Beginners who have outgrown a first toy instrument, and adult players who want something small to travel with, need a concert ukulele: a hollow, fretted, four-string instrument that is plucked or strummed and sounds without an amplifier. It must be comfortable for small hands, play in tune, and stay in tune from one practice to the next. Players must reach past the octave without the body stopping the hand, and a beginner must be able to change a string at home without tools. The lowest string should sound as full as the others.

It is sold in the middle of the market. Cost matters a good deal, but the instrument must look and feel like a proper wooden one. It lives indoors at 40 to 60% humidity, always strung to pitch, and goes about in an ordinary concert-size case.

The maker is an instrument factory with woodworking, gluing, finishing and assembly shops, some metalwork, and regular suppliers of timber and boards, castings, mouldings, extrusions, pressings, hardware and strings.

| Item | Target or limit |
|---|---|
| Yearly volume | 20,000 |
| Tuning | G4 C4 E4 A4, at A = 440 Hz |
| Scale length (concert standard) | 381 mm |
| Strings (standard sets) | four plain nylon, 0.6 to 0.9 mm |
| Steady pull of all strings | 150 N |
| Case, inside | 670 x 230 x 90 mm |
| Mass | at most 700 g |
| Frets | at least 15 |
| Gap under strings, fret 1 | at most 0.7 mm |
| Gap under strings, fret 12 | at most 3.0 mm |
| Outer strings apart at the nut | at least 25 mm |
| String tops to back of neck, fret 3 | at most 23 mm |
| String wound per turn of a tuning button | at most 1.5 mm |

---

**What 150 N does to a thin box**

I check the pull first. A nylon string's tension is its mass per length times (2 x scale x pitch) squared. For strings of 0.65, 0.9, 0.8 and 0.6 mm that gives about 34, 29, 36 and 36 N, or 135 N together. The brief's 150 N is a fair design load, and it never goes away. Creep and glue lines matter more than breaking strength.

The pull acts above the wood everywhere. It tips the bridge forward, bends the neck and tries to open the joint at the heel. The top must resist this and still be thin enough to move air.

**Where the neck meets the body**

Joining the neck at fret 12 would put the bridge nearer the widest part of the body, but the hand would stop at the octave. I join at fret 14, which is 211.3 mm from the nut. With a body 276 mm long, the saddle then lies 104 mm from the tail. The fretboard carries 18 frets and runs on over the top for 49 mm, ending just short of the rosette.

The body is 208 mm across the lower bout, 131 at the waist and 157 above. It is 66 mm deep and holds about 2.5 litres of air. With a 59 mm soundhole I estimate the air's own note at 250 Hz, just under the lowest string's 262 Hz. The case would allow a body 76 mm deep, since the bridge pins stand 13.7 mm above the top. That would drop the air note to about 232 Hz, so I stay at 66.

Top, back and sides are 2 mm acacia-faced plywood. Solid boards would ring more freely, but they move and crack with humidity and need sorting by hand. At this price and volume I accept the duller sound. The plates are flat and routed 3 mm oversize, then trimmed flush on the closed body, so small errors in placing them disappear.

The sides are bent hot. Their outline is all tangent arcs and straights, the tightest of 49 mm radius, which strains a 2 mm sheet by about 2%. A side is symmetrical about its mid-height, so one shape serves both hands. The linings are 5 mm thick, and a solid strip would strain by over 5% in the upper bout. They are laminated from 1 mm mahogany veneers instead.

**Holding the strings at the bridge**

A tie bridge is simpler. Its whole load goes through the glue under the bridge: 150 N x 9.6 mm = 1.44 N m, always peeling the rear edge. The beginner also has to tie each string neatly in place. I choose pins. A knot catches under a 2 mm maple plate inside the body, and the string's own pull clamps plate, top and bridge together. The pin only keeps the knot aside, and its ball head is shaped for fingers to pull.

Pin and hole share one 3 degree taper. The holes are cut after gluing, through bridge, top and plate at once, so they line up. The pin's collar stands 1.5 mm clear of the bridge. Scatter of up to 0.08 mm in diameter therefore changes how deep a pin sits, not whether it grips.

The bridge is walnut, 106 mm long and 6.5 mm high, with thin wings. The saddle's crest stands 3.1 mm above it, so the strings drop at 17 to 28 degrees behind the crest and press it down. A spruce fan brace runs under the bridge on the centre line. Cross braces stand above and below the soundhole, and three more cross the back. Their ends are glued into notches in the linings.

**A neck for small hands**

The neck is a rounded U of mahogany, about 12.7 mm deep at the nut and 15.7 where the heel begins. At the nut the bending moment is 150 N x 10.9 mm = 1.6 N m. On a second moment of about 4,100 mm⁴ that gives 3 MPa, without counting the fretboard. Strength needs no steel rod, but if creep takes the gap at fret 12 past 3.0 mm, one must be let in.

The strings need a downward turn over the nut. On a flat head, an 11 degree fall to the nearer posts would put the head's face some 10 mm below the nut's seat, leaving about 2 mm of neck. So I tilt the head by 14 degrees, and the strings fall at 11 to 13 degrees. Cutting neck, heel and head from one block would take about 60 x 65 x 330 mm, or 1.3 litres of wood, with short grain across the head. I scarf the head to a 17 mm shaft and stack the heel below it. This needs about a third of the wood. The fretboard covers the front of the scarf.

Two 6 mm beech dowels and glue hold the heel to the body. A dovetail would need fitting by hand. At the joint the strings pass 7.6 mm above the top, so they open the heel with 1.1 N m. The dowels lie 23 and 43 mm down, and the lower one sees about 20 N even if the face glue does nothing.

**String height and pitch**

The nut's slots start 5.05 mm above the neck's face, the fret crowns stand at 4.8, and the saddle's crest is at 9.6. That gives gaps of 0.50 mm at fret 1 and 2.51 mm at fret 12. Pressing a string sharpens it, so the saddle sits 2.5 mm beyond the scale length. The nut is 35 mm wide with slots 9.3 mm apart.

The board is rosewood, 4 mm thick, bound in cream ABS. All 18 slots are sawn through board and binding in one set-up, so the fret spacing comes from the saw's stop. Nickel silver wire is pressed in and dressed.

A plain friction peg on a 6 mm post would wind 19 mm of string per turn, far too coarse for a beginner. I buy sealed 16:1 worm tuners, which wind π x 6 / 16 = 1.2 mm and lock by themselves. The set weighs 108 g, which the mass limit can bear with 2 mm plates. Nut, saddle and pins are moulded in ABS, which 20,000 sets a year justify. The rosette and the cross inlays are cut from acetate sheet.

**Putting it together**

Sides, blocks and linings are glued in a mould, and the linings are notched. Top and back get their braces through a template, then close the box, which is trimmed and drilled for the dowels. The head gets its veneer. Heel and head are glued to the shaft, and the neck is carved as one piece and joined to the body. The bound and fretted board follows, then the bridge, placed by the scale. Body and neck are varnished; board and bridge are oiled. Nut, saddle, tuners and strings come last.

**Check against the brief**

- Volume: the processes suit 20,000 a year, but shop time isn't worked out. Cost: not costed; parts and hours must be priced before release.
- Scale and tuning: 381 mm, met. Intonation: to be tested.
- Strings: met for a set of 0.65, 0.9, 0.8 and 0.6 mm, which the nut slots are sized for; the pin groove takes all four. Other standard sets may bind in the nut, so each slot must be sized for its thickest string.
- Pull of 150 N: the neck's 3 MPa is low against about 75 MPa for mahogany. The top and the bridge's glue line are still to be worked out. Creep of top, neck and glue is to be tested.
- Case: 605 x 208 x 80 mm over head, bout and pins, met.
- Mass: 595 g, met.
- Frets: 18, met, with 14 up to the body's edge.
- String gaps: 0.50 and 2.51 mm as drawn, met. I expect neck flex to add about 0.1 mm at fret 12, and half the saddle's rise adds to that. The rise must be worked out; to be tested strung.
- String span at the nut: 27.9 mm, met.
- Depth at fret 3: 20.5 mm, met.
- Tuning: 1.2 mm per turn, met. Holding pitch: to be tested.
- String change without tools: drawn for fingers alone; the pull that frees a seated pin is to be tested.
- Air note, fullness of the lowest string and humidity: to be tested.

Some weak spots stay open. The glued neck joints run out in feather edges, so they may be carved only after gluing. The pins hold by friction alone; if one creeps out when strung, the taper must be made finer. The ABS binding rides on a neck that strains under load, so it must be cemented along its whole length.

design.py (build123d, millimetres) builds the pieces and their assembly, and ends with product, the parts list, where each made piece names the folder of its shop programs. Its other words: bodies: what moves as one, the first standing still; joins: how the copies of a body hold; joints: a tree, each at 0 in the pose drawn; holds_by: the pair that keeps a setting, or hand, or load; couples: gears, screws, belts and cables; cables: drawn only; order: each copy with the way it comes from, and how far; show: about six seconds of the product at work; stands: false if it is held, hung or bolted down; yearly: how many are made in a year; spec: the ratings, loads, sizes and flows of such a product.

FILE: design.py
"""Concert ukulele with a pin bridge.

The pieces are drawn with the instrument on its back: x across, y from the tail to the head, z out of the top's face.
UPRIGHT then stands it on its tail.
"""
import functools
import math

from build123d import *


# Body
RIM = [(160, 18, 0), (57, 66, 0), (105, 42, 15), (50, -54, 26), (49, 85, 0), (65, 23, 0)]  # tail to neck: radius, turn, straight after it
TAIL_FLAT = 15  # half the flat at the tail
BODY_D = 66
PLY = 2  # sides, top and a flat back
EDGE_R, TRIM = 1, 3  # top and back are glued on oversize by TRIM, then trimmed flush and rounded on the closed body
HOLE_Y, HOLE_D = 187, 59
ROSETTE_D, ROSETTE_W, INLAY_T = 74, 3, 0.5  # middle diameter and width; the inlays' thickness
GLUE, PLAY = 0.1, 0.6  # a glue line, also beside an inlay; room between pieces glued in by hand
RIM_H = BODY_D - 2 * PLY

# Inside the body
NECK_BLOCK, TAIL_BLOCK, BLOCK_BEVEL = (45, 22), (28.5, 10), 5  # width and thickness
LINING_T, LINING_H = 5, 8  # laminated over the form from veneers of 1
BRACE_W, BRACE_H, BRACE_END, BRACE_LAND, SCALLOP = 5, 10, 3, 6, 24  # the flat land at each end is glued in the lining
UPPER_Y, WAIST_Y, LOWER_Y = HOLE_Y + 42, HOLE_Y - 42, 75  # cross braces
TOP_BRACES, BACK_BRACES = (UPPER_Y, WAIST_Y), (UPPER_Y, WAIST_Y, LOWER_Y)
NOTCH_W, NOTCH_H, NOTCH_R = BRACE_W + 2 * PLAY, BRACE_END + 2 * GLUE, 1  # in the linings, with play beside a brace and glue under it
FAN_L, FAN_H, FAN_END, FAN_LAND, FAN_SCALLOP = 122, 7, 2, 2, 16  # full height over the bridge plate
PLATE_L, PLATE_W, PLATE_T, PLATE_Y, PLATE_ANGLE, PLATE_R = 140, 36, 2, -6, 60, 4  # bridge plate, placed from the saddle
DOWEL_D, DOWEL_L, DOWEL_PITCH, DOWEL_IN_HEEL = 6, 30, 20, 12  # standard beech dowels
DOWEL_FLUTES, FLUTE_R, DOWEL_CHAMFER = 12, 0.4, 1  # the flutes let glue and air out of the heel's blind holes

# Fretboard
SCALE, SETBACK, FRETS, JOINT_FRET = 381, 2.5, 18, 14
BOARD_L, BOARD_T, NUT_W, END_W = 260, 4, 35, 49  # over the binding
BINDING_T = 1.5
CROWN_W, TANG_W, TANG_H = 1.6, 0.65, 1.4  # fret wire, its barbs drawn as a tang wider than the slot
SLOT_W, SLOT_H = 0.6, 1.65  # sawn through board and binding
FRET_BEVEL = 25  # the ends of the frets and the binding's edge lie in one bevel, down to the foot of the tang
MARKS, OCTAVE_X = (5, 7, 10, 12, 15), 12  # frets with an inlay; the octave has a pair
CROSS_X, CROSS_Y, CROSS_ARM = 8, 7, 1.6
DOT_HOLE, DOT_D, DOT_L = 2, 1.8, 1.5  # rod inlaid in the bridge pins and the binding
SIDE_DOT_Z = -0.4  # from the middle of the binding, under its bevel

# Neck and head
NECK_T, NECK_T_HEEL = 12.5, 16  # at the nut and at the heel
SHAFT_T = 17  # the shaft's board: the heel is stacked on it, and the head scarfed to it
HEEL_D, HEEL_L, HEEL_SLOPE, HEEL_R = 60, 11, 60, 32
THROAT_Y, THROAT_SLOPE, THROAT_FLARE, THROAT_L = 6.5, 35, 0.035, 32  # the round back runs out into the head's full thickness
SIDE_LAND = 0.3  # the round back is this much wider than the board, and so leaves a flat below the binding
HEAD_TILT, HEAD_T, VENEER_T = 14, 12.5, 1.5
HEAD_STEM, HEAD_CORNER, HEAD_WAIST, HEAD_EAR = 3, (27.5, 25), (26.5, 56), (32.5, 108)
HEAD_CREST, HEAD_L = (9.5, 113.5), 116
POST_X, POST_Y = 15, (43, 79)
NUT_T, NUT_PITCH, NUT_END_R = 4.5, 9.3, 1.5
NUT_PLAY = 0.1  # each slot is this much wider than its string
NUT_H, NUT_FLOOR, NUT_CORE = 6.3, 5.05, (31, 1.5, 2.5)  # the floor gives 0.5 over fret 1; cored from below
NUT_SLOPE = 10  # of the slots' floors: less than the strings' fall to the posts, so that they lie on the whole floor

# Bridge, measured from the saddle
BRIDGE_H, WING_H, BRIDGE_FLAT, BRIDGE_BEVEL = 6.5, 2.5, 27, 1.2  # heights
BRIDGE_FRONT, BRIDGE_HORN, BRIDGE_TIP, BRIDGE_HIP, BRIDGE_BELLY = 6, (46, 9), (53, -11.5), (22, -16), -21.5
SADDLE_L, SADDLE_T, SADDLE_TOP, SADDLE_SEAT = 53, 3, 9.6, 3  # its crest and its slot's floor above the top
PINS = [(-21, -8), (-7, -12.5), (7, -12.5), (21, -8)]
PIN_D, PIN_TAPER, PIN_L = 4.8, 3, 17  # 3 degree bridge pin: hole at the bridge's face, taper, shank
PIN_DEPTH, PIN_MOUTH = BRIDGE_H + PLY + PLATE_T, 5.8  # one taper, cut through the glued bridge, top and plate; a countersink eases the string's turn
PIN_COLLAR, PIN_NECK, PIN_BALL, PIN_TIP = 7, 3.8, 6, 2
COLLAR_Z, NECK_Z, BALL_Z, PIN_H = (1.5, 2.3), 2.8, 5, 7.2  # over the bridge; the collar stays clear, so that a slim pin seats deeper
GROOVE_W, GROOVE_Y = 1.2, 1  # string groove and its floor from the pin's axis
PIN_TIGHT = 0.015  # a thumb wedges the pin 0.3 past its first touch
SADDLE_PLAY, RIB_TIGHT, RIB_PITCH = 0.1, 0.04, 28  # the saddle is a push fit on two pairs of crush ribs
DRAFT = 1
STRINGS = (0.65, 0.9, 0.8, 0.6)  # nylon: G, C, E, A
KNOT_R = 1.2  # double knot under the bridge plate, drawn as a coil

# Sealed tuning machine: 10 bore, M8 x 0.75 bushing, 6 post; heights from the head's rear face
RATIO, TUNER_BORE, BUSH_D, POST_D, POST_H, EYE_H = 16, 10, 8, 6, 25, 20.5
WORM_OFF, CASE_W, CASE_H, CASE_NOSE = 6.5, 16, 10.5, 16.5  # housing
WORM_PITCH, WORM_R, WORM_WAVE, WHEEL_R, WHEEL_ROOT, WHEEL_W = 1.4, 2.9, 0.4, 3.9, 3, 1.6  # worm and wheel, with a rounded thread
LUG, LUG_T, SCREW_D, SCREW_L, PILOT_D, PILOT_L = (-8.5, -6.5), 2.5, 2.2, 10, 1.6, 8.5
STEM_R, WASHER_T = 2.9, 0.6  # a nylon washer between housing and button gives the drag
BUTTON_ROOT, BUTTON_WIDEST, BUTTON_END, BUTTON_T = (20, 5), (34.5, 8.5), 37.5, 6.5
BUTTON_TURNS = (0, 15, -15, 25)


def fret_y(n):
    """Fret n, from the nut."""
    return -SCALE * (1 - 2 ** (-n / 12))


def board_half(y):
    """Half the width of the bound board at y from the nut."""
    return NUT_W / 2 - y * (END_W - NUT_W) / 2 / BOARD_L


def rim_line(inset=0):
    """The right half of the body's outline between its two flats, inset from the outside."""
    with BuildLine() as rim:
        at, way = Vector(TAIL_FLAT, inset), Vector(1, 0)
        for radius, turn, straight in RIM:
            edge = JernArc(at, way, radius - math.copysign(inset, turn), turn)
            if straight:
                edge = Line(edge @ 1, edge @ 1 + edge % 1 * straight)
            at, way = edge @ 1, edge % 1
    return Wire(rim.edges())


def rim_x(y, inset):
    """Half the width of the inset outline at y."""
    return rim_line(inset).distance_to_with_closest_points(Edge.make_line((0, y), (SCALE, y)))[1].X


def notch_x(y):
    """Where the notch for the brace at y ends, just short of the side."""
    return round(min(rim_x(y + k * NOTCH_W / 2, PLY) for k in (-1, 1)) - 2 * GLUE, 1)


def brace_length(y):
    """The cross brace at y ends short of its notches' round corners."""
    return 2 * (notch_x(y) - NOTCH_R)


NECK_FLAT, BODY_L, _ = rim_line() @ 1
NECK_L = -fret_y(JOINT_FRET)
NUT_Y = BODY_L + NECK_L
SADDLE_Y = NUT_Y - SCALE - SETBACK
FAN_Y = WAIST_Y - BRACE_W / 2 - FAN_L / 2 - PLAY
BOARD_TAPER = math.degrees(math.atan((END_W - NUT_W) / 2 / BOARD_L))
HEAD = Plane(Pos(0, NUT_T) * Rot(X=-HEAD_TILT))  # the head's face, from the nut
SCARF, STACK = HEAD.offset(-HEAD_T), Plane.XY.offset(-SHAFT_T)  # the neck's two glue lines
EDGE_BEVEL = TANG_H * math.tan(math.radians(FRET_BEVEL))
DOWEL_Z = (-DOWEL_PITCH / 2, DOWEL_PITCH / 2)  # from the middle of the body's depth
MARK_Y = [(fret_y(n - 1) + fret_y(n)) / 2 for n in MARKS]
CROSSES = [(x, y) for n, y in zip(MARKS, MARK_Y) for x in ((-OCTAVE_X, OCTAVE_X) if n == 12 else (0,))]
POSTS = [(-POST_X, POST_Y[0]), (-POST_X, POST_Y[1]), (POST_X, POST_Y[1]), (POST_X, POST_Y[0])]
PILOTS = [(x + math.copysign(1, x) * LUG[0], y + LUG[1]) for x, y in POSTS]
NUT_X = [(k - 1.5) * NUT_PITCH for k in range(4)]
BELOW = (Align.CENTER, Align.CENTER, Align.MAX)
ABOVE = (Align.CENTER, Align.CENTER, Align.MIN)


def half_body(inset=0):
    rim = rim_line(inset)
    with BuildSketch() as half:
        with BuildLine():
            add(rim)
            Polyline(rim @ 1, (0, BODY_L - inset), (0, inset), rim @ 0)
        make_face()
    return half.sketch


def body_outline():
    with BuildSketch() as outline:
        add(half_body())
        mirror(about=Plane.YZ)
    return outline.sketch


def pin_radius(depth):
    """Of a pin's hole, at that depth under the bridge's face."""
    return PIN_D / 2 - depth * math.tan(math.radians(PIN_TAPER / 2))


def pin_holes():
    """From the top's face, under the middle of the saddle."""
    with BuildPart() as holes:
        with Locations((0, 0, BRIDGE_H)), Locations(*PINS):
            Cone(pin_radius(PIN_DEPTH), pin_radius(0), PIN_DEPTH, align=BELOW)
            Cone(0, PIN_MOUTH / 2, PIN_MOUTH / 2, align=BELOW)
    return holes.part


def make_back():
    """Flat, with its outer face on z = 0."""
    with BuildPart() as back:
        extrude(body_outline(), PLY, dir=(0, 0, -1))
        fillet(back.faces().sort_by(Axis.Z)[-1].edges(), EDGE_R)
    return back.part


def make_top():
    with BuildPart() as top:
        add(make_back())
        with BuildSketch(Pos(0, HOLE_Y)):
            Circle((ROSETTE_D + ROSETTE_W) / 2 + GLUE)
            Circle((ROSETTE_D - ROSETTE_W) / 2 - GLUE, mode=Mode.SUBTRACT)
        extrude(amount=-INLAY_T, mode=Mode.SUBTRACT)
        with Locations((0, HOLE_Y)):
            Hole(HOLE_D / 2)
        add(Pos(0, SADDLE_Y) * pin_holes(), mode=Mode.SUBTRACT)
    return top.part


def make_rosette():
    with BuildPart() as rosette:
        with BuildSketch():
            Circle((ROSETTE_D + ROSETTE_W) / 2)
            Circle((ROSETTE_D - ROSETTE_W) / 2, mode=Mode.SUBTRACT)
        extrude(amount=INLAY_T)
    return rosette.part


def make_side():
    """The right side; turned over, it is the left one."""
    with BuildPart() as side:
        with BuildSketch():
            add(half_body())
            add(half_body(PLY), mode=Mode.SUBTRACT)
        extrude(amount=RIM_H / 2, both=True)
        with Locations(*[Pos(0, BODY_L, z) * Rot(X=-90) for z in DOWEL_Z]):
            Hole(DOWEL_D / 2, 2 * PLY)
    return side.part


def make_lining(braces, edge):
    """Notched for those braces in its upper (1) or lower (-1) edge. A left lining is turned over."""
    outer, inner = rim_line(PLY), rim_line(PLY + LINING_T)
    with BuildPart() as lining:
        with BuildSketch():
            with BuildLine():
                add([outer, inner])
                Line(outer @ 0, inner @ 0)
                Line(outer @ 1, inner @ 1)
            make_face()
        extrude(amount=LINING_H / 2, both=True)
        with BuildSketch(Plane.XY.offset(edge * LINING_H / 2)):
            with Locations(*[(notch_x(y), y) for y in braces]):
                RectangleRounded(2 * LINING_T, NOTCH_W, NOTCH_R, align=(Align.MAX, Align.CENTER))
        extrude(amount=NOTCH_H, both=True, mode=Mode.SUBTRACT)
    return lining.part


def block_section(width, thickness):
    w, t, b = width / 2, thickness, BLOCK_BEVEL
    return [(-w, 0), (w, 0), (w, t - b), (w - b, t), (b - w, t), (-w, t - b)]


def make_block(size):
    with BuildPart() as block:
        with BuildSketch():
            Polygon(*block_section(*size), align=None)
        extrude(amount=RIM_H / 2, both=True)
    return block.part


def make_tail_block():
    return make_block(TAIL_BLOCK)


def make_neck_block():
    with BuildPart() as block:
        add(make_block(NECK_BLOCK))
        with Locations(*[Pos(0, 0, z) * Rot(X=90) for z in DOWEL_Z]):
            Hole(DOWEL_D / 2)
    return block.part


def brace_outline(length, height, end, land, scallop):
    """Seen from the side, with the glue face on y = 0 and both ends scalloped down to a land."""
    with BuildSketch() as outline:
        with BuildLine():
            tip = Polyline((0, 0), (length / 2, 0), (length / 2, end), (length / 2 - land, end))
            hollow = TangentArc(tip @ 1, (length / 2 - land - scallop, height), tangent=(-1, 0))
            Line(hollow @ 1, (0, height))
            mirror(about=Plane.YZ)
        make_face()
    return outline.sketch


def make_cross_brace(y):
    """Its ends are glued on the floors of the linings' notches."""
    with BuildPart() as brace:
        extrude(brace_outline(brace_length(y), BRACE_H, BRACE_END, BRACE_LAND, SCALLOP), BRACE_W / 2, both=True)
    return brace.part


def make_fan_brace():
    """Its x runs toward the head; it is notched over the bridge plate."""
    with BuildPart() as brace:
        with BuildSketch():
            add(brace_outline(FAN_L, FAN_H, FAN_END, FAN_LAND, FAN_SCALLOP))
            with Locations((SADDLE_Y + PLATE_Y - FAN_Y, 0)):
                SlotOverall(PLATE_W + 3 * PLATE_T, 2 * PLATE_T, mode=Mode.SUBTRACT)
        extrude(amount=BRACE_W / 2, both=True)
    return brace.part


def make_bridge_plate():
    with BuildPart() as plate:
        with BuildSketch(Pos(0, PLATE_Y)) as outline:
            Trapezoid(PLATE_L, PLATE_W, PLATE_ANGLE)
            fillet(outline.vertices(), PLATE_R)
        extrude(amount=-PLATE_T)
        add(Pos(Z=PLY) * pin_holes(), mode=Mode.SUBTRACT)
    return plate.part


def head_outline():
    half = board_half(NUT_T)
    with BuildSketch() as outline:
        with BuildLine():
            Polyline((0, 0), (half, 0), (half, HEAD_STEM))
            TangentArc((half, HEAD_STEM), HEAD_CORNER, tangent=(0, 1))
            ThreePointArc(HEAD_CORNER, HEAD_WAIST, HEAD_EAR)
            crest = TangentArc((0, HEAD_L), HEAD_CREST, tangent=(1, 0))
            TangentArc(HEAD_CREST, HEAD_EAR, tangent=crest % 1)
            mirror(about=Plane.YZ)
        make_face()
    return outline.sketch


def shaft_outline():
    return [(side * board_half(y), y) for side, y in ((1, -NECK_L), (1, NUT_T), (-1, NUT_T), (-1, -NECK_L))]


def neck_back():
    """The round back of the neck from heel to head: U sections hung from a crest line."""
    heel, throat = (math.tan(math.radians(a)) for a in (HEEL_SLOPE, THROAT_SLOPE))
    with BuildLine() as line:
        FilletPolyline(
            (0, -NECK_L - 2, -HEEL_D - (HEEL_L + 2) * heel),
            (0, -NECK_L + HEEL_L + (HEEL_D - NECK_T_HEEL) / heel, -NECK_T_HEEL),
            (0, NUT_T + THROAT_Y, -NECK_T),
            (0, NUT_T + THROAT_L, -NECK_T - (THROAT_L - THROAT_Y) * throat), radius=HEEL_R)
    crest = Wire(line.edges())
    with BuildPart() as back:
        for _, y, z in (crest @ (k / 40) for k in range(41)):
            half = board_half(y) + SIDE_LAND + THROAT_FLARE * max(y - NUT_T, 0) ** 2
            with BuildSketch(Plane.XZ.offset(-y)):
                with BuildLine():
                    Bezier((half, 0), (half, z * 4 / 3), (-half, z * 4 / 3), (-half, 0))
                    Polyline((-half, 0), (-half, 1), (half, 1), (half, 0))
                make_face()
        loft()
    return back.part


@functools.cache
def neck_shape():
    """Shaft, heel and head, carved as one once they are glued. The origin lies under the nut's front edge, on the fretboard's glue face."""
    back = neck_back()
    with BuildPart() as neck:
        with BuildSketch():
            Polygon(*shaft_outline(), align=None)
        extrude(amount=-HEEL_D)
        with BuildSketch(HEAD):
            add(head_outline())
        extrude(amount=-HEAD_T)
        with BuildPart(mode=Mode.SUBTRACT):
            with Locations((0, NUT_T + THROAT_L - 2, 0)):
                Box(2 * END_W, BOARD_L, 3 * HEEL_D, align=(Align.CENTER, Align.MAX, Align.CENTER))
            add(back, mode=Mode.SUBTRACT)
    return neck.part


def make_neck():
    with BuildPart() as neck:
        add(neck_shape())
        split(bisect_by=SCARF, keep=Keep.BOTTOM)
        split(bisect_by=STACK)
    return neck.part


def make_heel():
    with BuildPart() as heel:
        add(neck_shape())
        split(bisect_by=SCARF, keep=Keep.BOTTOM)
        split(bisect_by=STACK, keep=Keep.BOTTOM)
        with Locations(*[Pos(0, -NECK_L, z - BODY_D / 2) * Rot(X=90) for z in DOWEL_Z]):
            Hole(DOWEL_D / 2, DOWEL_IN_HEEL + 1)
    return heel.part


def make_head():
    """Its face lies on z = 0 and its grain runs along y; its tongue goes on under the fretboard."""
    with BuildPart() as head:
        add(HEAD.to_local_coords(neck_shape()))
        split(bisect_by=Plane.XY.offset(-HEAD_T))
        with Locations(*POSTS):
            Hole(TUNER_BORE / 2)
        with Locations(*[(x, y, -HEAD_T) for x, y in PILOTS]):
            Cylinder(PILOT_D / 2, PILOT_L, align=ABOVE, mode=Mode.SUBTRACT)
    return head.part


def make_head_veneer():
    with BuildPart() as veneer:
        extrude(head_outline(), VENEER_T, dir=(0, 0, 1))
        with Locations(*POSTS):
            Hole(TUNER_BORE / 2)
    return veneer.part


def cross_outline(gap=0):
    with BuildSketch() as cross:
        SlotOverall(CROSS_X + 2 * gap, CROSS_ARM + 2 * gap)
        SlotOverall(CROSS_Y + 2 * gap, CROSS_ARM + 2 * gap, rotation=90)
        fillet(cross.vertices().sort_by_distance((0, 0))[:4], CROSS_ARM / 2 - gap)
    return cross.sketch


def make_cross_inlay():
    with BuildPart() as inlay:
        extrude(cross_outline(), INLAY_T)
    return inlay.part


def board_outline():
    end = BINDING_T - BOARD_L
    return [(side * (board_half(y) - BINDING_T), y) for side, y in ((1, end), (1, 0), (-1, 0), (-1, end))]


def fret_slots():
    with BuildPart() as slots:
        with Locations(*[(0, fret_y(n + 1), BOARD_T) for n in range(FRETS)]):
            Box(2 * END_W, SLOT_W, 2 * SLOT_H)
    return slots.part


def make_fretboard():
    with BuildPart() as board:
        with BuildSketch():
            Polygon(*board_outline(), align=None)
        extrude(amount=BOARD_T)
        add(fret_slots(), mode=Mode.SUBTRACT)
        with BuildSketch(Plane.XY.offset(BOARD_T)):
            with Locations(*CROSSES):
                add(cross_outline(GLUE))
        extrude(amount=-INLAY_T, mode=Mode.SUBTRACT)
    return board.part


def fret_section():
    with BuildSketch() as section:
        Circle(CROWN_W / 2)
        split(bisect_by=Plane.XZ, keep=Keep.BOTTOM)
        Rectangle(TANG_W, TANG_H, align=(Align.CENTER, Align.MAX))
    return section.sketch


def fret_half(n):
    """Half the length of fret n, under its crown."""
    return round(board_half(fret_y(n)) - EDGE_BEVEL, 2)


def make_fret(n):
    """A length of the one fret wire, with its ends as they are dressed on the board."""
    with BuildPart() as fret:
        with BuildSketch(Plane.YZ):
            add(fret_section())
        extrude(amount=END_W, both=True)
        for side in (1, -1):
            split(bisect_by=Plane(Rot(Z=90 - 90 * side) * Pos(fret_half(n), 0) * Rot(Y=-90 - FRET_BEVEL)))
    return fret.part


def binding_section(side):
    """The strip's section in x and z, bevelled on that side."""
    x, z = BINDING_T / 2, BOARD_T / 2
    return [(side * u, v) for u, v in ((-x, -z), (x, -z), (x, z - TANG_H), (x - EDGE_BEVEL, z), (-x, z))][::side]


def binding_place(side):
    """From the nut."""
    return Pos(side * (NUT_W - BINDING_T) / 2, 0, BOARD_T / 2) * Rot(Z=side * BOARD_TAPER)


def make_binding(side):
    """Along y, ending at y = 0."""
    with BuildPart() as strip:
        with BuildSketch(Plane.XZ):
            Polygon(*binding_section(side), align=None)
        extrude(amount=BOARD_L - BINDING_T)
        add(binding_place(side).inverse() * fret_slots(), mode=Mode.SUBTRACT)
    return strip.part


def make_treble_binding():
    return make_binding(1)


def make_bass_binding():
    with BuildPart() as strip:
        add(make_binding(-1))
        with Locations(*[Pos(0, y, SIDE_DOT_Z) * Rot(Y=90) for y in MARK_Y]):
            Hole(DOT_HOLE / 2)
    return strip.part


def make_end_binding():
    with BuildPart() as strip:
        Box(BINDING_T, END_W, BOARD_T, align=(Align.CENTER, Align.MAX, Align.CENTER))
    return strip.part


def make_dot():
    with BuildPart() as dot:
        Cylinder(DOT_D / 2, DOT_L, align=BELOW)
    return dot.part


def make_nut():
    """The strings leave the slots' floors at its front face, y = 0."""
    with BuildPart() as nut:
        with BuildSketch():
            Rectangle(NUT_W, NUT_T, align=(Align.CENTER, Align.MIN))
        extrude(amount=NUT_H, taper=DRAFT / 2)
        fillet(nut.edges().group_by(Axis.Z)[-1].sort_by(Axis.Y)[-1], NUT_T / 2)
        ends = nut.faces().sort_by(Axis.X)
        fillet([end.edges().sort_by(Axis.Z)[-1] for end in (ends[0], ends[-1])], NUT_END_R)
        with BuildSketch(Plane(Pos(0, 0, NUT_FLOOR) * Rot(X=90 - NUT_SLOPE))):
            for x, gauge in zip(NUT_X, STRINGS):
                with Locations((x, 0)):
                    SlotOverall(NUT_H, gauge + NUT_PLAY, rotation=90, align=(Align.MIN, Align.CENTER))
        extrude(amount=2 * NUT_T, both=True, mode=Mode.SUBTRACT)
        with BuildSketch(Pos(0, NUT_T / 2)):
            SlotOverall(*NUT_CORE[:2])
        extrude(amount=NUT_CORE[2], taper=DRAFT, mode=Mode.SUBTRACT)
        fillet(nut.edges().filter_by_position(Axis.Z, NUT_CORE[2] - GLUE, NUT_CORE[2] + GLUE), NUT_CORE[1] / 3)
    return nut.part


def bridge_outline():
    with BuildSketch() as outline:
        with BuildLine():
            TangentArc((0, BRIDGE_FRONT), BRIDGE_HORN, tangent=(1, 0))
            Line(BRIDGE_HORN, BRIDGE_TIP)
            belly = TangentArc((0, BRIDGE_BELLY), BRIDGE_HIP, tangent=(1, 0))
            TangentArc(BRIDGE_HIP, BRIDGE_TIP, tangent=belly % 1)
            mirror(about=Plane.YZ)
        make_face()
    return outline.sketch

def make_bridge():
    """Its origin lies on the sole, under the middle of the saddle."""
    with BuildPart() as bridge:
        extrude(bridge_outline(), BRIDGE_H, dir=(0, 0, 1))
        chamfer(bridge.faces().sort_by(Axis.Z)[-1].edges(), BRIDGE_BEVEL)
        with BuildSketch(Plane.XZ):
            with BuildLine():
                wing = TangentArc((BRIDGE_FLAT, BRIDGE_H), (BRIDGE_TIP[0] + 1, WING_H), tangent=(1, 0))
                Polyline(wing @ 1, (BRIDGE_TIP[0] + 1, 2 * BRIDGE_H), (BRIDGE_FLAT, 2 * BRIDGE_H), wing @ 0)
            make_face()
            mirror(about=Plane.YZ)
        extrude(amount=BRIDGE_BELLY, both=True, mode=Mode.SUBTRACT)
        with BuildSketch(Plane.XY.offset(SADDLE_SEAT)):
            SlotOverall(SADDLE_L, SADDLE_T)
        extrude(amount=BRIDGE_H, mode=Mode.SUBTRACT)
        add(pin_holes(), mode=Mode.SUBTRACT)
    return bridge.part


def make_saddle():
    with BuildPart() as saddle:
        with BuildSketch():
            SlotOverall(SADDLE_L - 2 * SADDLE_PLAY, SADDLE_T - SADDLE_PLAY)
        extrude(amount=SADDLE_TOP - SADDLE_SEAT)
        fillet(saddle.faces().sort_by(Axis.Z)[-1].edges(), 0.45 * SADDLE_T)
        with BuildPart() as ribs:
            with GridLocations(RIB_PITCH, 0, 2, 1):
                Cylinder((SADDLE_T + RIB_TIGHT) / 2, BRIDGE_H - SADDLE_SEAT, align=ABOVE)
            chamfer(ribs.edges().group_by(Axis.Z)[0], 0.6, 0.2)
    return saddle.part


def make_bridge_pin():
    """z = 0 is the bridge's face; the groove for the string faces +y."""
    taper = [(pin_radius(-z) + PIN_TIGHT / 2, z) for z in (PIN_TIP - PIN_L, COLLAR_Z[0])]
    with BuildPart() as pin:
        with BuildSketch(Plane.XZ):
            with BuildLine():
                shank = Polyline((0, -PIN_L), (PIN_TIP / 2, -PIN_L), *taper, *[(PIN_COLLAR / 2, z) for z in COLLAR_Z], (PIN_NECK / 2, NECK_Z))
                ball = ThreePointArc(shank @ 1, (PIN_BALL / 2, BALL_Z), (PIN_NECK / 2, PIN_H))
                Polyline(ball @ 1, (0, PIN_H), (0, -PIN_L))
            make_face()
        revolve(axis=Axis.Z)
        with Locations((0, GROOVE_Y, NECK_Z)):
            Box(GROOVE_W, PIN_COLLAR, 2 * PIN_L, align=(Align.CENTER, Align.MIN, Align.MAX), mode=Mode.SUBTRACT)
        with Locations((0, 0, PIN_H)):
            Hole(DOT_HOLE / 2, DOT_L)
    return pin.part


def make_dowel():
    with BuildPart() as dowel:
        Cylinder(DOWEL_D / 2, DOWEL_L)
        chamfer(dowel.edges().filter_by(GeomType.CIRCLE), DOWEL_CHAMFER)
        with PolarLocations(DOWEL_D / 2, DOWEL_FLUTES, 180 / DOWEL_FLUTES):
            Hole(FLUTE_R)
    return dowel.part


def make_tuner_housing(side):
    """The head's rear face lies on z = 0 and the button points along +x; the worm lies on that side of the post."""
    lug = (LUG[0], side * LUG[1])
    with BuildPart() as housing:
        with BuildSketch(Pos(0, side * WORM_OFF / 2)):
            RectangleRounded(CASE_W, WORM_OFF + 11, 5)
        extrude(amount=-CASE_H)
        fillet(housing.faces().sort_by(Axis.Z)[0].edges(), 2.5)
        with BuildSketch():
            SlotCenterPoint((lug[0] / 2, lug[1] / 2), lug, 6)
        extrude(amount=-LUG_T)
        with Locations(Pos(*lug, -LUG_T) * Rot(X=180)):
            CounterSinkHole(SCREW_D / 2 + 0.1, SCREW_D, counter_sink_angle=90)
        with Locations(Pos(CASE_NOSE, side * WORM_OFF, -CASE_H / 2) * Rot(Y=90)):
            Cylinder(3.2, CASE_NOSE - 4, align=BELOW)
            Cylinder(2.05, CASE_NOSE + 6, align=BELOW, mode=Mode.SUBTRACT)
        with Locations(Pos(0, side * WORM_OFF, -CASE_H / 2) * Rot(Y=90)):
            Cylinder(WORM_R + WORM_WAVE + 0.2, 4 * WORM_PITCH + 0.2, mode=Mode.SUBTRACT)
        with Locations((0, 0, -CASE_H / 2)):
            Cylinder(WHEEL_R + 0.2, WHEEL_W + 0.2, mode=Mode.SUBTRACT)
        Cylinder(TUNER_BORE / 2 - 0.1, 6, align=ABOVE)
        Cylinder(BUSH_D / 2, 6, align=ABOVE, mode=Mode.SUBTRACT)
        Hole(POST_D / 2 + 0.05, CASE_H / 2)
    return housing.part


def make_tuner_bushing():
    face = HEAD_T + VENEER_T
    with BuildPart() as bushing:
        with Locations((0, 0, face)):
            Cylinder(BUSH_D / 2, face - 1.5, align=BELOW)
            Cylinder(7, 0.8, align=ABOVE)  # a loose washer, drawn in one with the bushing
        with BuildSketch(Plane.XY.offset(face + 0.8)):
            RegularPolygon(5, 6, major_radius=False)
        extrude(amount=2.7)
        chamfer(bushing.faces().sort_by(Axis.Z)[-1].edges(), 0.4)
        Hole(POST_D / 2 + 0.05, 2 * face)
    return bushing.part


def make_tuner_post():
    """Waisted at the string's eye, with the worm wheel at its foot."""
    r = POST_D / 2
    with BuildPart() as post:
        with BuildSketch(Plane.XZ):
            with BuildLine():
                Polyline((r, EYE_H - 3), (r, -CASE_H / 2), (0, -CASE_H / 2), (0, POST_H), (r - 0.6, POST_H), (r, POST_H - 0.6), (r, EYE_H + 3))
                ThreePointArc((r, EYE_H + 3), (r - 0.7, EYE_H), (r, EYE_H - 3))
            make_face()
        revolve(axis=Axis.Z)
        with BuildSketch(Plane.XY.offset(-CASE_H / 2)):
            Circle(WHEEL_ROOT)
            with PolarLocations(0, RATIO):
                Polygon((WHEEL_ROOT - 0.1, -0.5), (WHEEL_R, -0.1), (WHEEL_R, 0.1), (WHEEL_ROOT - 0.1, 0.5), align=None)
        extrude(amount=WHEEL_W / 2, both=True)
        with Locations(Pos(0, 0, EYE_H) * Rot(Y=90)):
            Hole(0.9)
    return post.part


def make_tuner_button():
    """Keystone button on the worm's shaft, along x."""
    (root, narrow), (widest, wide) = BUTTON_ROOT, BUTTON_WIDEST
    with BuildPart() as button:
        with BuildSketch():
            with BuildLine():
                Polyline((widest, wide), (root, narrow), (root, -narrow), (widest, -wide))
                ThreePointArc((widest, -wide), (BUTTON_END, 0), (widest, wide))
            make_face()
        extrude(amount=BUTTON_T / 2, both=True)
        chamfer(button.edges().filter_by(Axis.Z, reverse=True).filter_by(lambda e: e.center().X > root + 1), 2)
        with Locations(Pos(root, 0) * Rot(Y=90)):
            Cylinder(STEM_R, root - CASE_NOSE - WASHER_T, align=BELOW)
            Cylinder(2, root + 5.5, align=BELOW)
        with BuildSketch(Plane.YZ, mode=Mode.PRIVATE) as section:
            with Locations((WORM_WAVE, 0)):
                Circle(WORM_R)
        with GridLocations(WORM_PITCH, 0, 4, 1):
            add(Solid.extrude_linear_with_rotation(section.sketch.face(), (0, 0, 0), (WORM_PITCH, 0, 0), 360).moved(Pos(-WORM_PITCH / 2, 0)))
    return button.part


def make_tuner_washer():
    with BuildPart() as washer:
        Cylinder(STEM_R, WASHER_T, align=ABOVE)
        Hole(2.05)
    return washer.part


def make_tuner_screw():
    with BuildPart() as screw:
        with BuildSketch(Plane.XZ):
            Polygon((0, 0), (0, -SCREW_L), (0.1, -SCREW_L), (SCREW_D / 2, 1.2 * SCREW_D - SCREW_L), (SCREW_D / 2, -SCREW_D / 2), (SCREW_D, 0), align=None)
        revolve(axis=Axis.Z)
    return screw.part


# Places
UPRIGHT = Rot(X=90)
AT_NUT, AT_SADDLE, MID_RIM = UPRIGHT * Pos(0, NUT_Y), UPRIGHT * Pos(0, SADDLE_Y), UPRIGHT * Pos(Z=-BODY_D / 2)
AT_HEAD = AT_NUT * HEAD.location
OVER = Rot(Y=180)
LINING_Z = (RIM_H - LINING_H) / 2
SIDES = [int(math.copysign(1, x)) for x, _ in POSTS]
TUNERS = [AT_HEAD * Pos(x, y, -HEAD_T) * Rot(Z=90 - 90 * side) for (x, y), side in zip(POSTS, SIDES)]
WORMS = [tuner * Pos(0, side * WORM_OFF, -CASE_H / 2) for tuner, side in zip(TUNERS, SIDES)]
WHEELS = [tuner * Rot(Z=side * (turn + 90 - 90 * side) / RATIO) for tuner, side, turn in zip(TUNERS, SIDES, BUTTON_TURNS)]  # in mesh
BINDINGS = {side: AT_NUT * binding_place(side) for side in (-1, 1)}


def under_top(y):
    return UPRIGHT * Pos(0, y, -PLY) * Rot(X=-90)


def on_back(y):
    return UPRIGHT * Pos(0, y, PLY - BODY_D) * Rot(X=90)


def fret(n):
    return AT_NUT * Pos(0, fret_y(n), BOARD_T) * make_fret(n)


def point(place, *xyz):
    return (place * Pos(*xyz)).position


def way(place, *xyz):
    return point(place, *xyz) - place.position


def coil(place, radius, hand, rise, quarters):
    """Points on a string that winds about the place's z axis, from its x axis on."""
    turns = [place * Pos(Z=rise * k / 4) * Rot(Z=hand * 90 * k) for k in quarters]
    return [["frame", point(turn, radius, 0, 0), way(turn, 0, hand, 0)] for turn in turns]


def string(k):
    """From its knot under the plate, up the pin's groove, over saddle and nut, round the post and into its eye."""
    (x, y), d, side = PINS[k], STRINGS[k], SIDES[k]
    groove, under, waist = y + GROOVE_Y + d / 2 + GLUE, -PLY - PLATE_T - d / 2, POST_D / 2 - 0.5 + d / 2
    knot = AT_SADDLE * Pos(x, y + pin_radius(PIN_DEPTH) + 2 * d, under - KNOT_R) * Rot(X=90)
    winding = TUNERS[k] * Pos(Z=EYE_H - 2 * d) * Rot(Z=180)
    corners = [point(knot, 0, KNOT_R, 0), point(AT_SADDLE, x, groove, under), point(AT_SADDLE, x, groove, BRIDGE_H + d / 2),
               point(AT_SADDLE, x, -SADDLE_T / 4, SADDLE_TOP + d / 2), point(AT_NUT, NUT_X[k], 0, NUT_FLOOR + d / 2),
               point(AT_NUT, NUT_X[k], NUT_T, NUT_FLOOR + d / 2 - NUT_T * math.tan(math.radians(NUT_SLOPE))), point(winding, waist, 0, 0)]
    spans = [["frame", a + (b - a).normalized() * step, (b - a).normalized()] for a, b in zip(corners, corners[1:]) for step in (0.3, (b - a).length - 0.3)]
    eye = [f"post {k + 1}", point(WHEELS[k], 0, 0, EYE_H), way(WHEELS[k], 1, 0, 0)]
    return {"d": d, "finish": "white plastic", "through": [*coil(knot, KNOT_R, 1, d, range(-8, 1)), *spans, *coil(winding, waist, -side, d, range(1, 8)), eye]}


if __name__ == "__main__":
    side, upper_brace, waist_brace = make_side(), make_cross_brace(UPPER_Y), make_cross_brace(WAIST_Y)
    dot, cross, pin, dowel = make_dot(), make_cross_inlay(), make_bridge_pin(), make_dowel()
    bushing, post, button, washer, screw = make_tuner_bushing(), make_tuner_post(), make_tuner_button(), make_tuner_washer(), make_tuner_screw()
    assembly = Compound(children=[
        UPRIGHT * make_top(),  # Top-1
        UPRIGHT * Pos(Z=-BODY_D) * OVER * make_back(),  # Back-1
        MID_RIM * side,  # Side-1
        MID_RIM * OVER * side,  # Side-2
        MID_RIM * Pos(0, BODY_L - PLY) * Rot(Z=180) * make_neck_block(),  # Neck block-1
        MID_RIM * Pos(0, PLY) * make_tail_block(),  # Tail block-1
        MID_RIM * Pos(Z=LINING_Z) * make_lining(TOP_BRACES, 1),  # Right top lining-1
        MID_RIM * Pos(Z=LINING_Z) * OVER * make_lining(TOP_BRACES, -1),  # Left top lining-1
        MID_RIM * Pos(Z=-LINING_Z) * make_lining(BACK_BRACES, -1),  # Right back lining-1
        MID_RIM * Pos(Z=-LINING_Z) * OVER * make_lining(BACK_BRACES, 1),  # Left back lining-1
        under_top(UPPER_Y) * upper_brace,  # Upper brace-1
        under_top(WAIST_Y) * waist_brace,  # Waist brace-1
        on_back(UPPER_Y) * upper_brace,  # Upper brace-2
        on_back(WAIST_Y) * waist_brace,  # Waist brace-2
        on_back(LOWER_Y) * make_cross_brace(LOWER_Y),  # Lower brace-1
        under_top(FAN_Y) * Rot(Y=-90) * make_fan_brace(),  # Fan brace-1
        AT_SADDLE * Pos(Z=-PLY) * make_bridge_plate(),  # Bridge plate-1
        UPRIGHT * Pos(0, HOLE_Y, -INLAY_T) * make_rosette(),  # Rosette-1
        *[MID_RIM * Pos(0, BODY_L + DOWEL_IN_HEEL - DOWEL_L / 2, z) * Rot(X=-90) * dowel for z in DOWEL_Z],  # Dowel
        AT_NUT * make_neck(),  # Neck-1
        AT_NUT * make_heel(),  # Heel-1
        AT_HEAD * make_head(),  # Head-1
        AT_HEAD * make_head_veneer(),  # Head veneer-1
        AT_NUT * make_fretboard(),  # Fretboard-1
        *[AT_NUT * Pos(x, y, BOARD_T - INLAY_T) * cross for x, y in CROSSES],  # Cross inlay
        BINDINGS[-1] * make_bass_binding(),  # Bass binding-1
        BINDINGS[1] * make_treble_binding(),  # Treble binding-1
        AT_NUT * Pos(-END_W / 2, BINDING_T / 2 - BOARD_L, BOARD_T / 2) * Rot(Z=90) * make_end_binding(),  # End binding-1
        *[BINDINGS[-1] * Pos(-BINDING_T / 2, y, SIDE_DOT_Z) * Rot(Y=-90) * dot for y in MARK_Y],  # Side dot
        fret(1),  # Fret 1-1
        fret(2),  # Fret 2-1
        fret(3),  # Fret 3-1
        fret(4),  # Fret 4-1
        fret(5),  # Fret 5-1
        fret(6),  # Fret 6-1
        fret(7),  # Fret 7-1
        fret(8),  # Fret 8-1
        fret(9),  # Fret 9-1
        fret(10),  # Fret 10-1
        fret(11),  # Fret 11-1
        fret(12),  # Fret 12-1
        fret(13),  # Fret 13-1
        fret(14),  # Fret 14-1
        fret(15),  # Fret 15-1
        fret(16),  # Fret 16-1
        fret(17),  # Fret 17-1
        fret(18),  # Fret 18-1
        AT_NUT * make_nut(),  # Nut-1
        AT_SADDLE * make_bridge(),  # Bridge-1
        AT_SADDLE * Pos(Z=SADDLE_SEAT) * make_saddle(),  # Saddle-1
        *[AT_SADDLE * Pos(x, y, BRIDGE_H) * pin for x, y in PINS],  # Bridge pin
        *[AT_SADDLE * Pos(x, y, BRIDGE_H + PIN_H) * dot for x, y in PINS],  # Pin dot
        *[place * make_tuner_housing(-1) for place in TUNERS[:2]],  # Left tuner housing
        *[place * make_tuner_housing(1) for place in TUNERS[2:]],  # Right tuner housing
        *[place * bushing for place in TUNERS],  # Tuner bushing
        *[place * post for place in WHEELS],  # Tuner post
        *[place * Rot(X=turn) * button for place, turn in zip(WORMS, BUTTON_TURNS)],  # Tuner button
        *[place * Pos(CASE_NOSE, 0) * Rot(Y=90) * washer for place in WORMS],  # Tuner washer
        *[AT_HEAD * Pos(x, y, -HEAD_T - LUG_T) * OVER * screw for x, y in PILOTS],  # Tuner screw
    ])


def made(material, finish, *names, folder=None):
    return {name: {"folder": folder or name.lower().replace(" ", "_"), "material": material, "finish": finish} for name in names}


def tuner_part(material, grams, **more):
    # zinc, brass and steel are all plated black
    return {"bought": "ukulele tuning machine 16:1, sealed, post 25, set of two left and two right", "material": material, "finish": "blackened steel", "grams": grams, **more}


def copies(name, count):
    return [f"{name}-{k + 1}" for k in range(count)]


def put(names, direction, travel):
    return {"put": [names] if isinstance(names, str) else names, "from": direction, "travel": travel}


def glued(names, *others):
    return [[name, other, "glue"] for name in ([names] if isinstance(names, str) else names) for other in others]


FRONT, REAR, UP, DOWN, LEFT, RIGHT = [0, -1, 0], [0, 1, 0], [0, 0, 1], [0, 0, -1], [-1, 0, 0], [1, 0, 0]
HEAD_FRONT = way(AT_HEAD, 0, 0, 1)
FRET_COPIES = [f"Fret {n + 1}-1" for n in range(FRETS)]
HOUSINGS = copies("Left tuner housing", 2) + copies("Right tuner housing", 2)
TOP_LININGS, BACK_LININGS = ([f"{hand} {plate} lining-1" for hand in ("Right", "Left")] for plate in ("top", "back"))
BLOCKS, BINDING_COPIES = ["Neck block-1", "Tail block-1"], ["Bass binding-1", "Treble binding-1", "End binding-1"]
PULL = 150  # N, all four strings

product = {
    "name": "Concert ukulele",
    "yearly": 20000,
    "pieces": {
        **made("plywood", "#603618 acacia", "Top", "Back", "Side"),
        **made("mahogany", "mahogany", "Neck block", "Tail block", "Right top lining", "Left top lining", "Right back lining", "Left back lining"),
        **made("spruce", "spruce", "Upper brace", "Waist brace", "Lower brace", "Fan brace"),
        **made("maple", "maple", "Bridge plate"),
        **made("mahogany", "#b07c50 mahogany", "Neck", "Heel", "Head"),
        **made("acacia", "#7c5440 acacia", "Head veneer"),
        **made("rosewood", "#1c1a1a rosewood", "Fretboard"),
        **made("walnut", "#553524 walnut", "Bridge"),
        **made("acetate", "#8a908a plastic", "Rosette", "Cross inlay"),
        **made("ABS", "#e8e0c8 plastic", "Bass binding", "Treble binding", "End binding", "Nut", "Saddle"),
        **made("ABS", "black plastic", "Bridge pin"),
        **made("ABS", "black plastic", "Side dot", folder="dot"),
        **made("ABS", "white plastic", "Pin dot", folder="dot"),
        **made("nickel silver", "nickel silver", *[f"Fret {n + 1}" for n in range(FRETS)]),
        "Dowel": {"bought": "wood dowel 6 x 30, beech, fluted", "material": "beech", "finish": "beech", "grams": 0.56},
        **{f"{hand} tuner housing": tuner_part("zinc alloy", 13, threads=[{"male": False, "d": BUSH_D, "pitch": 0.75, "from": [0, 0, 6], "to": [0, 0, 0]}]) for hand in ("Left", "Right")},
        "Tuner bushing": tuner_part("brass", 4, threads=[{"male": True, "d": BUSH_D, "pitch": 0.75, "from": [0, 0, 1.5], "to": [0, 0, HEAD_T + VENEER_T]}]),
        "Tuner post": tuner_part("steel", 6),
        "Tuner button": tuner_part("ABS", 4, finish="black plastic"),
        "Tuner washer": tuner_part("PA6", 0.01, finish="#b8bcc0 plastic"),
        "Tuner screw": {"bought": f"WOOD {SCREW_D}x{SCREW_L}", "finish": "blackened steel"},
    },
    "bodies": {"frame": [], **{f"{part} {k}": [f"Tuner {part}-{k}"] for part in ("post", "button") for k in (1, 2, 3, 4)}},
    "joins": [
        *glued("Side-1", "Side-2"), *glued(copies("Side", 2), *BLOCKS, "Top-1", "Back-1"), *glued(BLOCKS, "Top-1", "Back-1"),
        *glued(TOP_LININGS, "Top-1"), *glued(BACK_LININGS, "Back-1"),
        *glued([TOP_LININGS[0], BACK_LININGS[0]], "Side-1"), *glued([TOP_LININGS[1], BACK_LININGS[1]], "Side-2"),
        *glued(["Upper brace-1", "Waist brace-1", "Fan brace-1", "Bridge plate-1", "Rosette-1", "Bridge-1", "Fretboard-1"], "Top-1"),
        *glued("Fan brace-1", "Bridge plate-1"), *glued(["Upper brace-2", "Waist brace-2", "Lower brace-1"], "Back-1"),
        *glued(["Upper brace-1", "Waist brace-1"], *TOP_LININGS), *glued(["Upper brace-2", "Waist brace-2", "Lower brace-1"], *BACK_LININGS),
        *glued(copies("Dowel", 2), "Neck block-1", "Heel-1"), *glued(copies("Side", 2), "Neck-1", "Heel-1"),
        *glued(["Heel-1", "Head-1", "Fretboard-1"], "Neck-1"), *glued(["Head veneer-1", "Fretboard-1", "Nut-1"], "Head-1"),
        *glued([*copies("Cross inlay", len(CROSSES)), *BINDING_COPIES], "Fretboard-1"), *glued(copies("Side dot", len(MARKS)), "Bass binding-1"),
        *glued("Nut-1", "Fretboard-1"), *glued(BINDING_COPIES[:2], "Neck-1", "Head-1"), *glued(BINDING_COPIES, "Top-1"),
        *glued(FRET_COPIES, "Fretboard-1"),  # the barbed tangs are pressed into the slots, and thin glue is wicked under the crowns
        *[[name, "Bridge-1", "press"] for name in ["Saddle-1", *copies("Bridge pin", 4)]],  # by thumb, and unglued
        *[[f"Pin dot-{k}", f"Bridge pin-{k}", "glue"] for k in (1, 2, 3, 4)],
    ],
    "joints": [
        {"name": f"{part} {k + 1}", "type": "hinge", "on": "frame", "moves": f"{part} {k + 1}", "at": places[k].position, "axis": way(places[k], *axis),
         "holds_by": [f"Tuner {part}-{k + 1}", HOUSINGS[k]]}
        for part, places, axis in (("button", WORMS, (1, 0, 0)), ("post", TUNERS, (0, 0, 1))) for k in range(4)],
    "couples": [{"follows": f"post {k + 1}", "drive": f"button {k + 1}", "ratio": SIDES[k] / RATIO, "between": [f"Tuner post-{k + 1}", f"Tuner button-{k + 1}"]} for k in range(4)],
    "cables": [string(k) for k in range(4)],

    "order": [
        {"put": ["Side-1"]}, put("Tail block-1", UP, 20), put("Neck block-1", DOWN, 30), put("Side-2", LEFT, 40),
        put(TOP_LININGS, FRONT, 15), put(BACK_LININGS, REAR, 15),  # then notched, while the rim stands in its mould
        {"group": "top", "steps": [{"put": ["Top-1"]}, put("Rosette-1", FRONT, 10), put(["Upper brace-1", "Waist brace-1"], REAR, 15),  # set by the template
                                   put("Bridge plate-1", REAR, 15), put("Fan brace-1", REAR, 15)]},
        put("@top", FRONT, 30),
        {"group": "back", "steps": [{"put": ["Back-1"]}, put(["Upper brace-2", "Waist brace-2", "Lower brace-1"], FRONT, 15)]},  # set by the same template
        put("@back", REAR, 30),  # the closed body is trimmed flush and rounded with its soundhole vented, and drilled for the dowels
        {"group": "head", "steps": [{"put": ["Head-1"]}, put("Head veneer-1", HEAD_FRONT, 15)]},  # then routed and bored as one
        {"group": "neck", "steps": [{"put": ["Neck-1"]}, put("Heel-1", REAR, 15), put("@head", HEAD_FRONT, 15), put(copies("Dowel", 2), DOWN, 20)]},
        put("@neck", UP, 30),  # levelled, carved on a board that is relieved for the veneer, and sanded as one before it gets its dowels
        {"group": "board", "steps": [
            {"put": ["Fretboard-1"]}, put(copies("Cross inlay", len(CROSSES)), FRONT, 10), put("Bass binding-1", LEFT, 10), put("Treble binding-1", RIGHT, 10),
            put("End binding-1", DOWN, 10), put(copies("Side dot", len(MARKS)), way(BINDINGS[-1], -1, 0, 0), 10), put(FRET_COPIES, FRONT, 10)]},
        put("@board", FRONT, 20),  # bound, sanded flush, slotted, fretted, and its frets dressed
        put("Bridge-1", FRONT, 15),  # set by the scale and the neck's centre line, then bored through; body and neck are sanded and varnished
        put(["Nut-1", "Saddle-1"], FRONT, 15),
        *[put([HOUSINGS[k], f"Tuner post-{k + 1}", f"Tuner button-{k + 1}", f"Tuner washer-{k + 1}"], -HEAD_FRONT, 35) for k in range(4)],
        put(copies("Tuner bushing", 4), HEAD_FRONT, 30), put(copies("Tuner screw", 4), -HEAD_FRONT, 20),
        *[{"group": f"pin {k}", "steps": [{"put": [f"Bridge pin-{k}"]}, put(f"Pin dot-{k}", FRONT, 10)]} for k in (1, 2, 3, 4)],
        *[put(f"@pin {k}", FRONT, 25) for k in (1, 2, 3, 4)],  # each with its knotted string, which is then wound on
    ],
    "show": [{"move": {f"button {k}": -720}, "seconds": 1.5} for k in (1, 2, 3, 4)],
    "stands": False,  # the player holds it
    "spec": {
        "size": [208, None, 605], "grams": 595,
        "work": [{"drive": f"button {k}", "by": "finger", "out": f"post {k}", "travel": 360 / RATIO, "newtons": PULL / 4 * POST_D / 2} for k in (1, 2, 3, 4)],
        "loads": [
            {"on": "Bridge-1", "newtons": PULL, "way": UP, "at": point(AT_SADDLE, 0, 0, SADDLE_TOP)},
            *[{"on": f"Tuner post-{k + 1}", "newtons": PULL / 4, "way": way(AT_HEAD, 0, -1, 0), "at": point(TUNERS[k], 0, 0, EYE_H)} for k in range(4)]]},
}
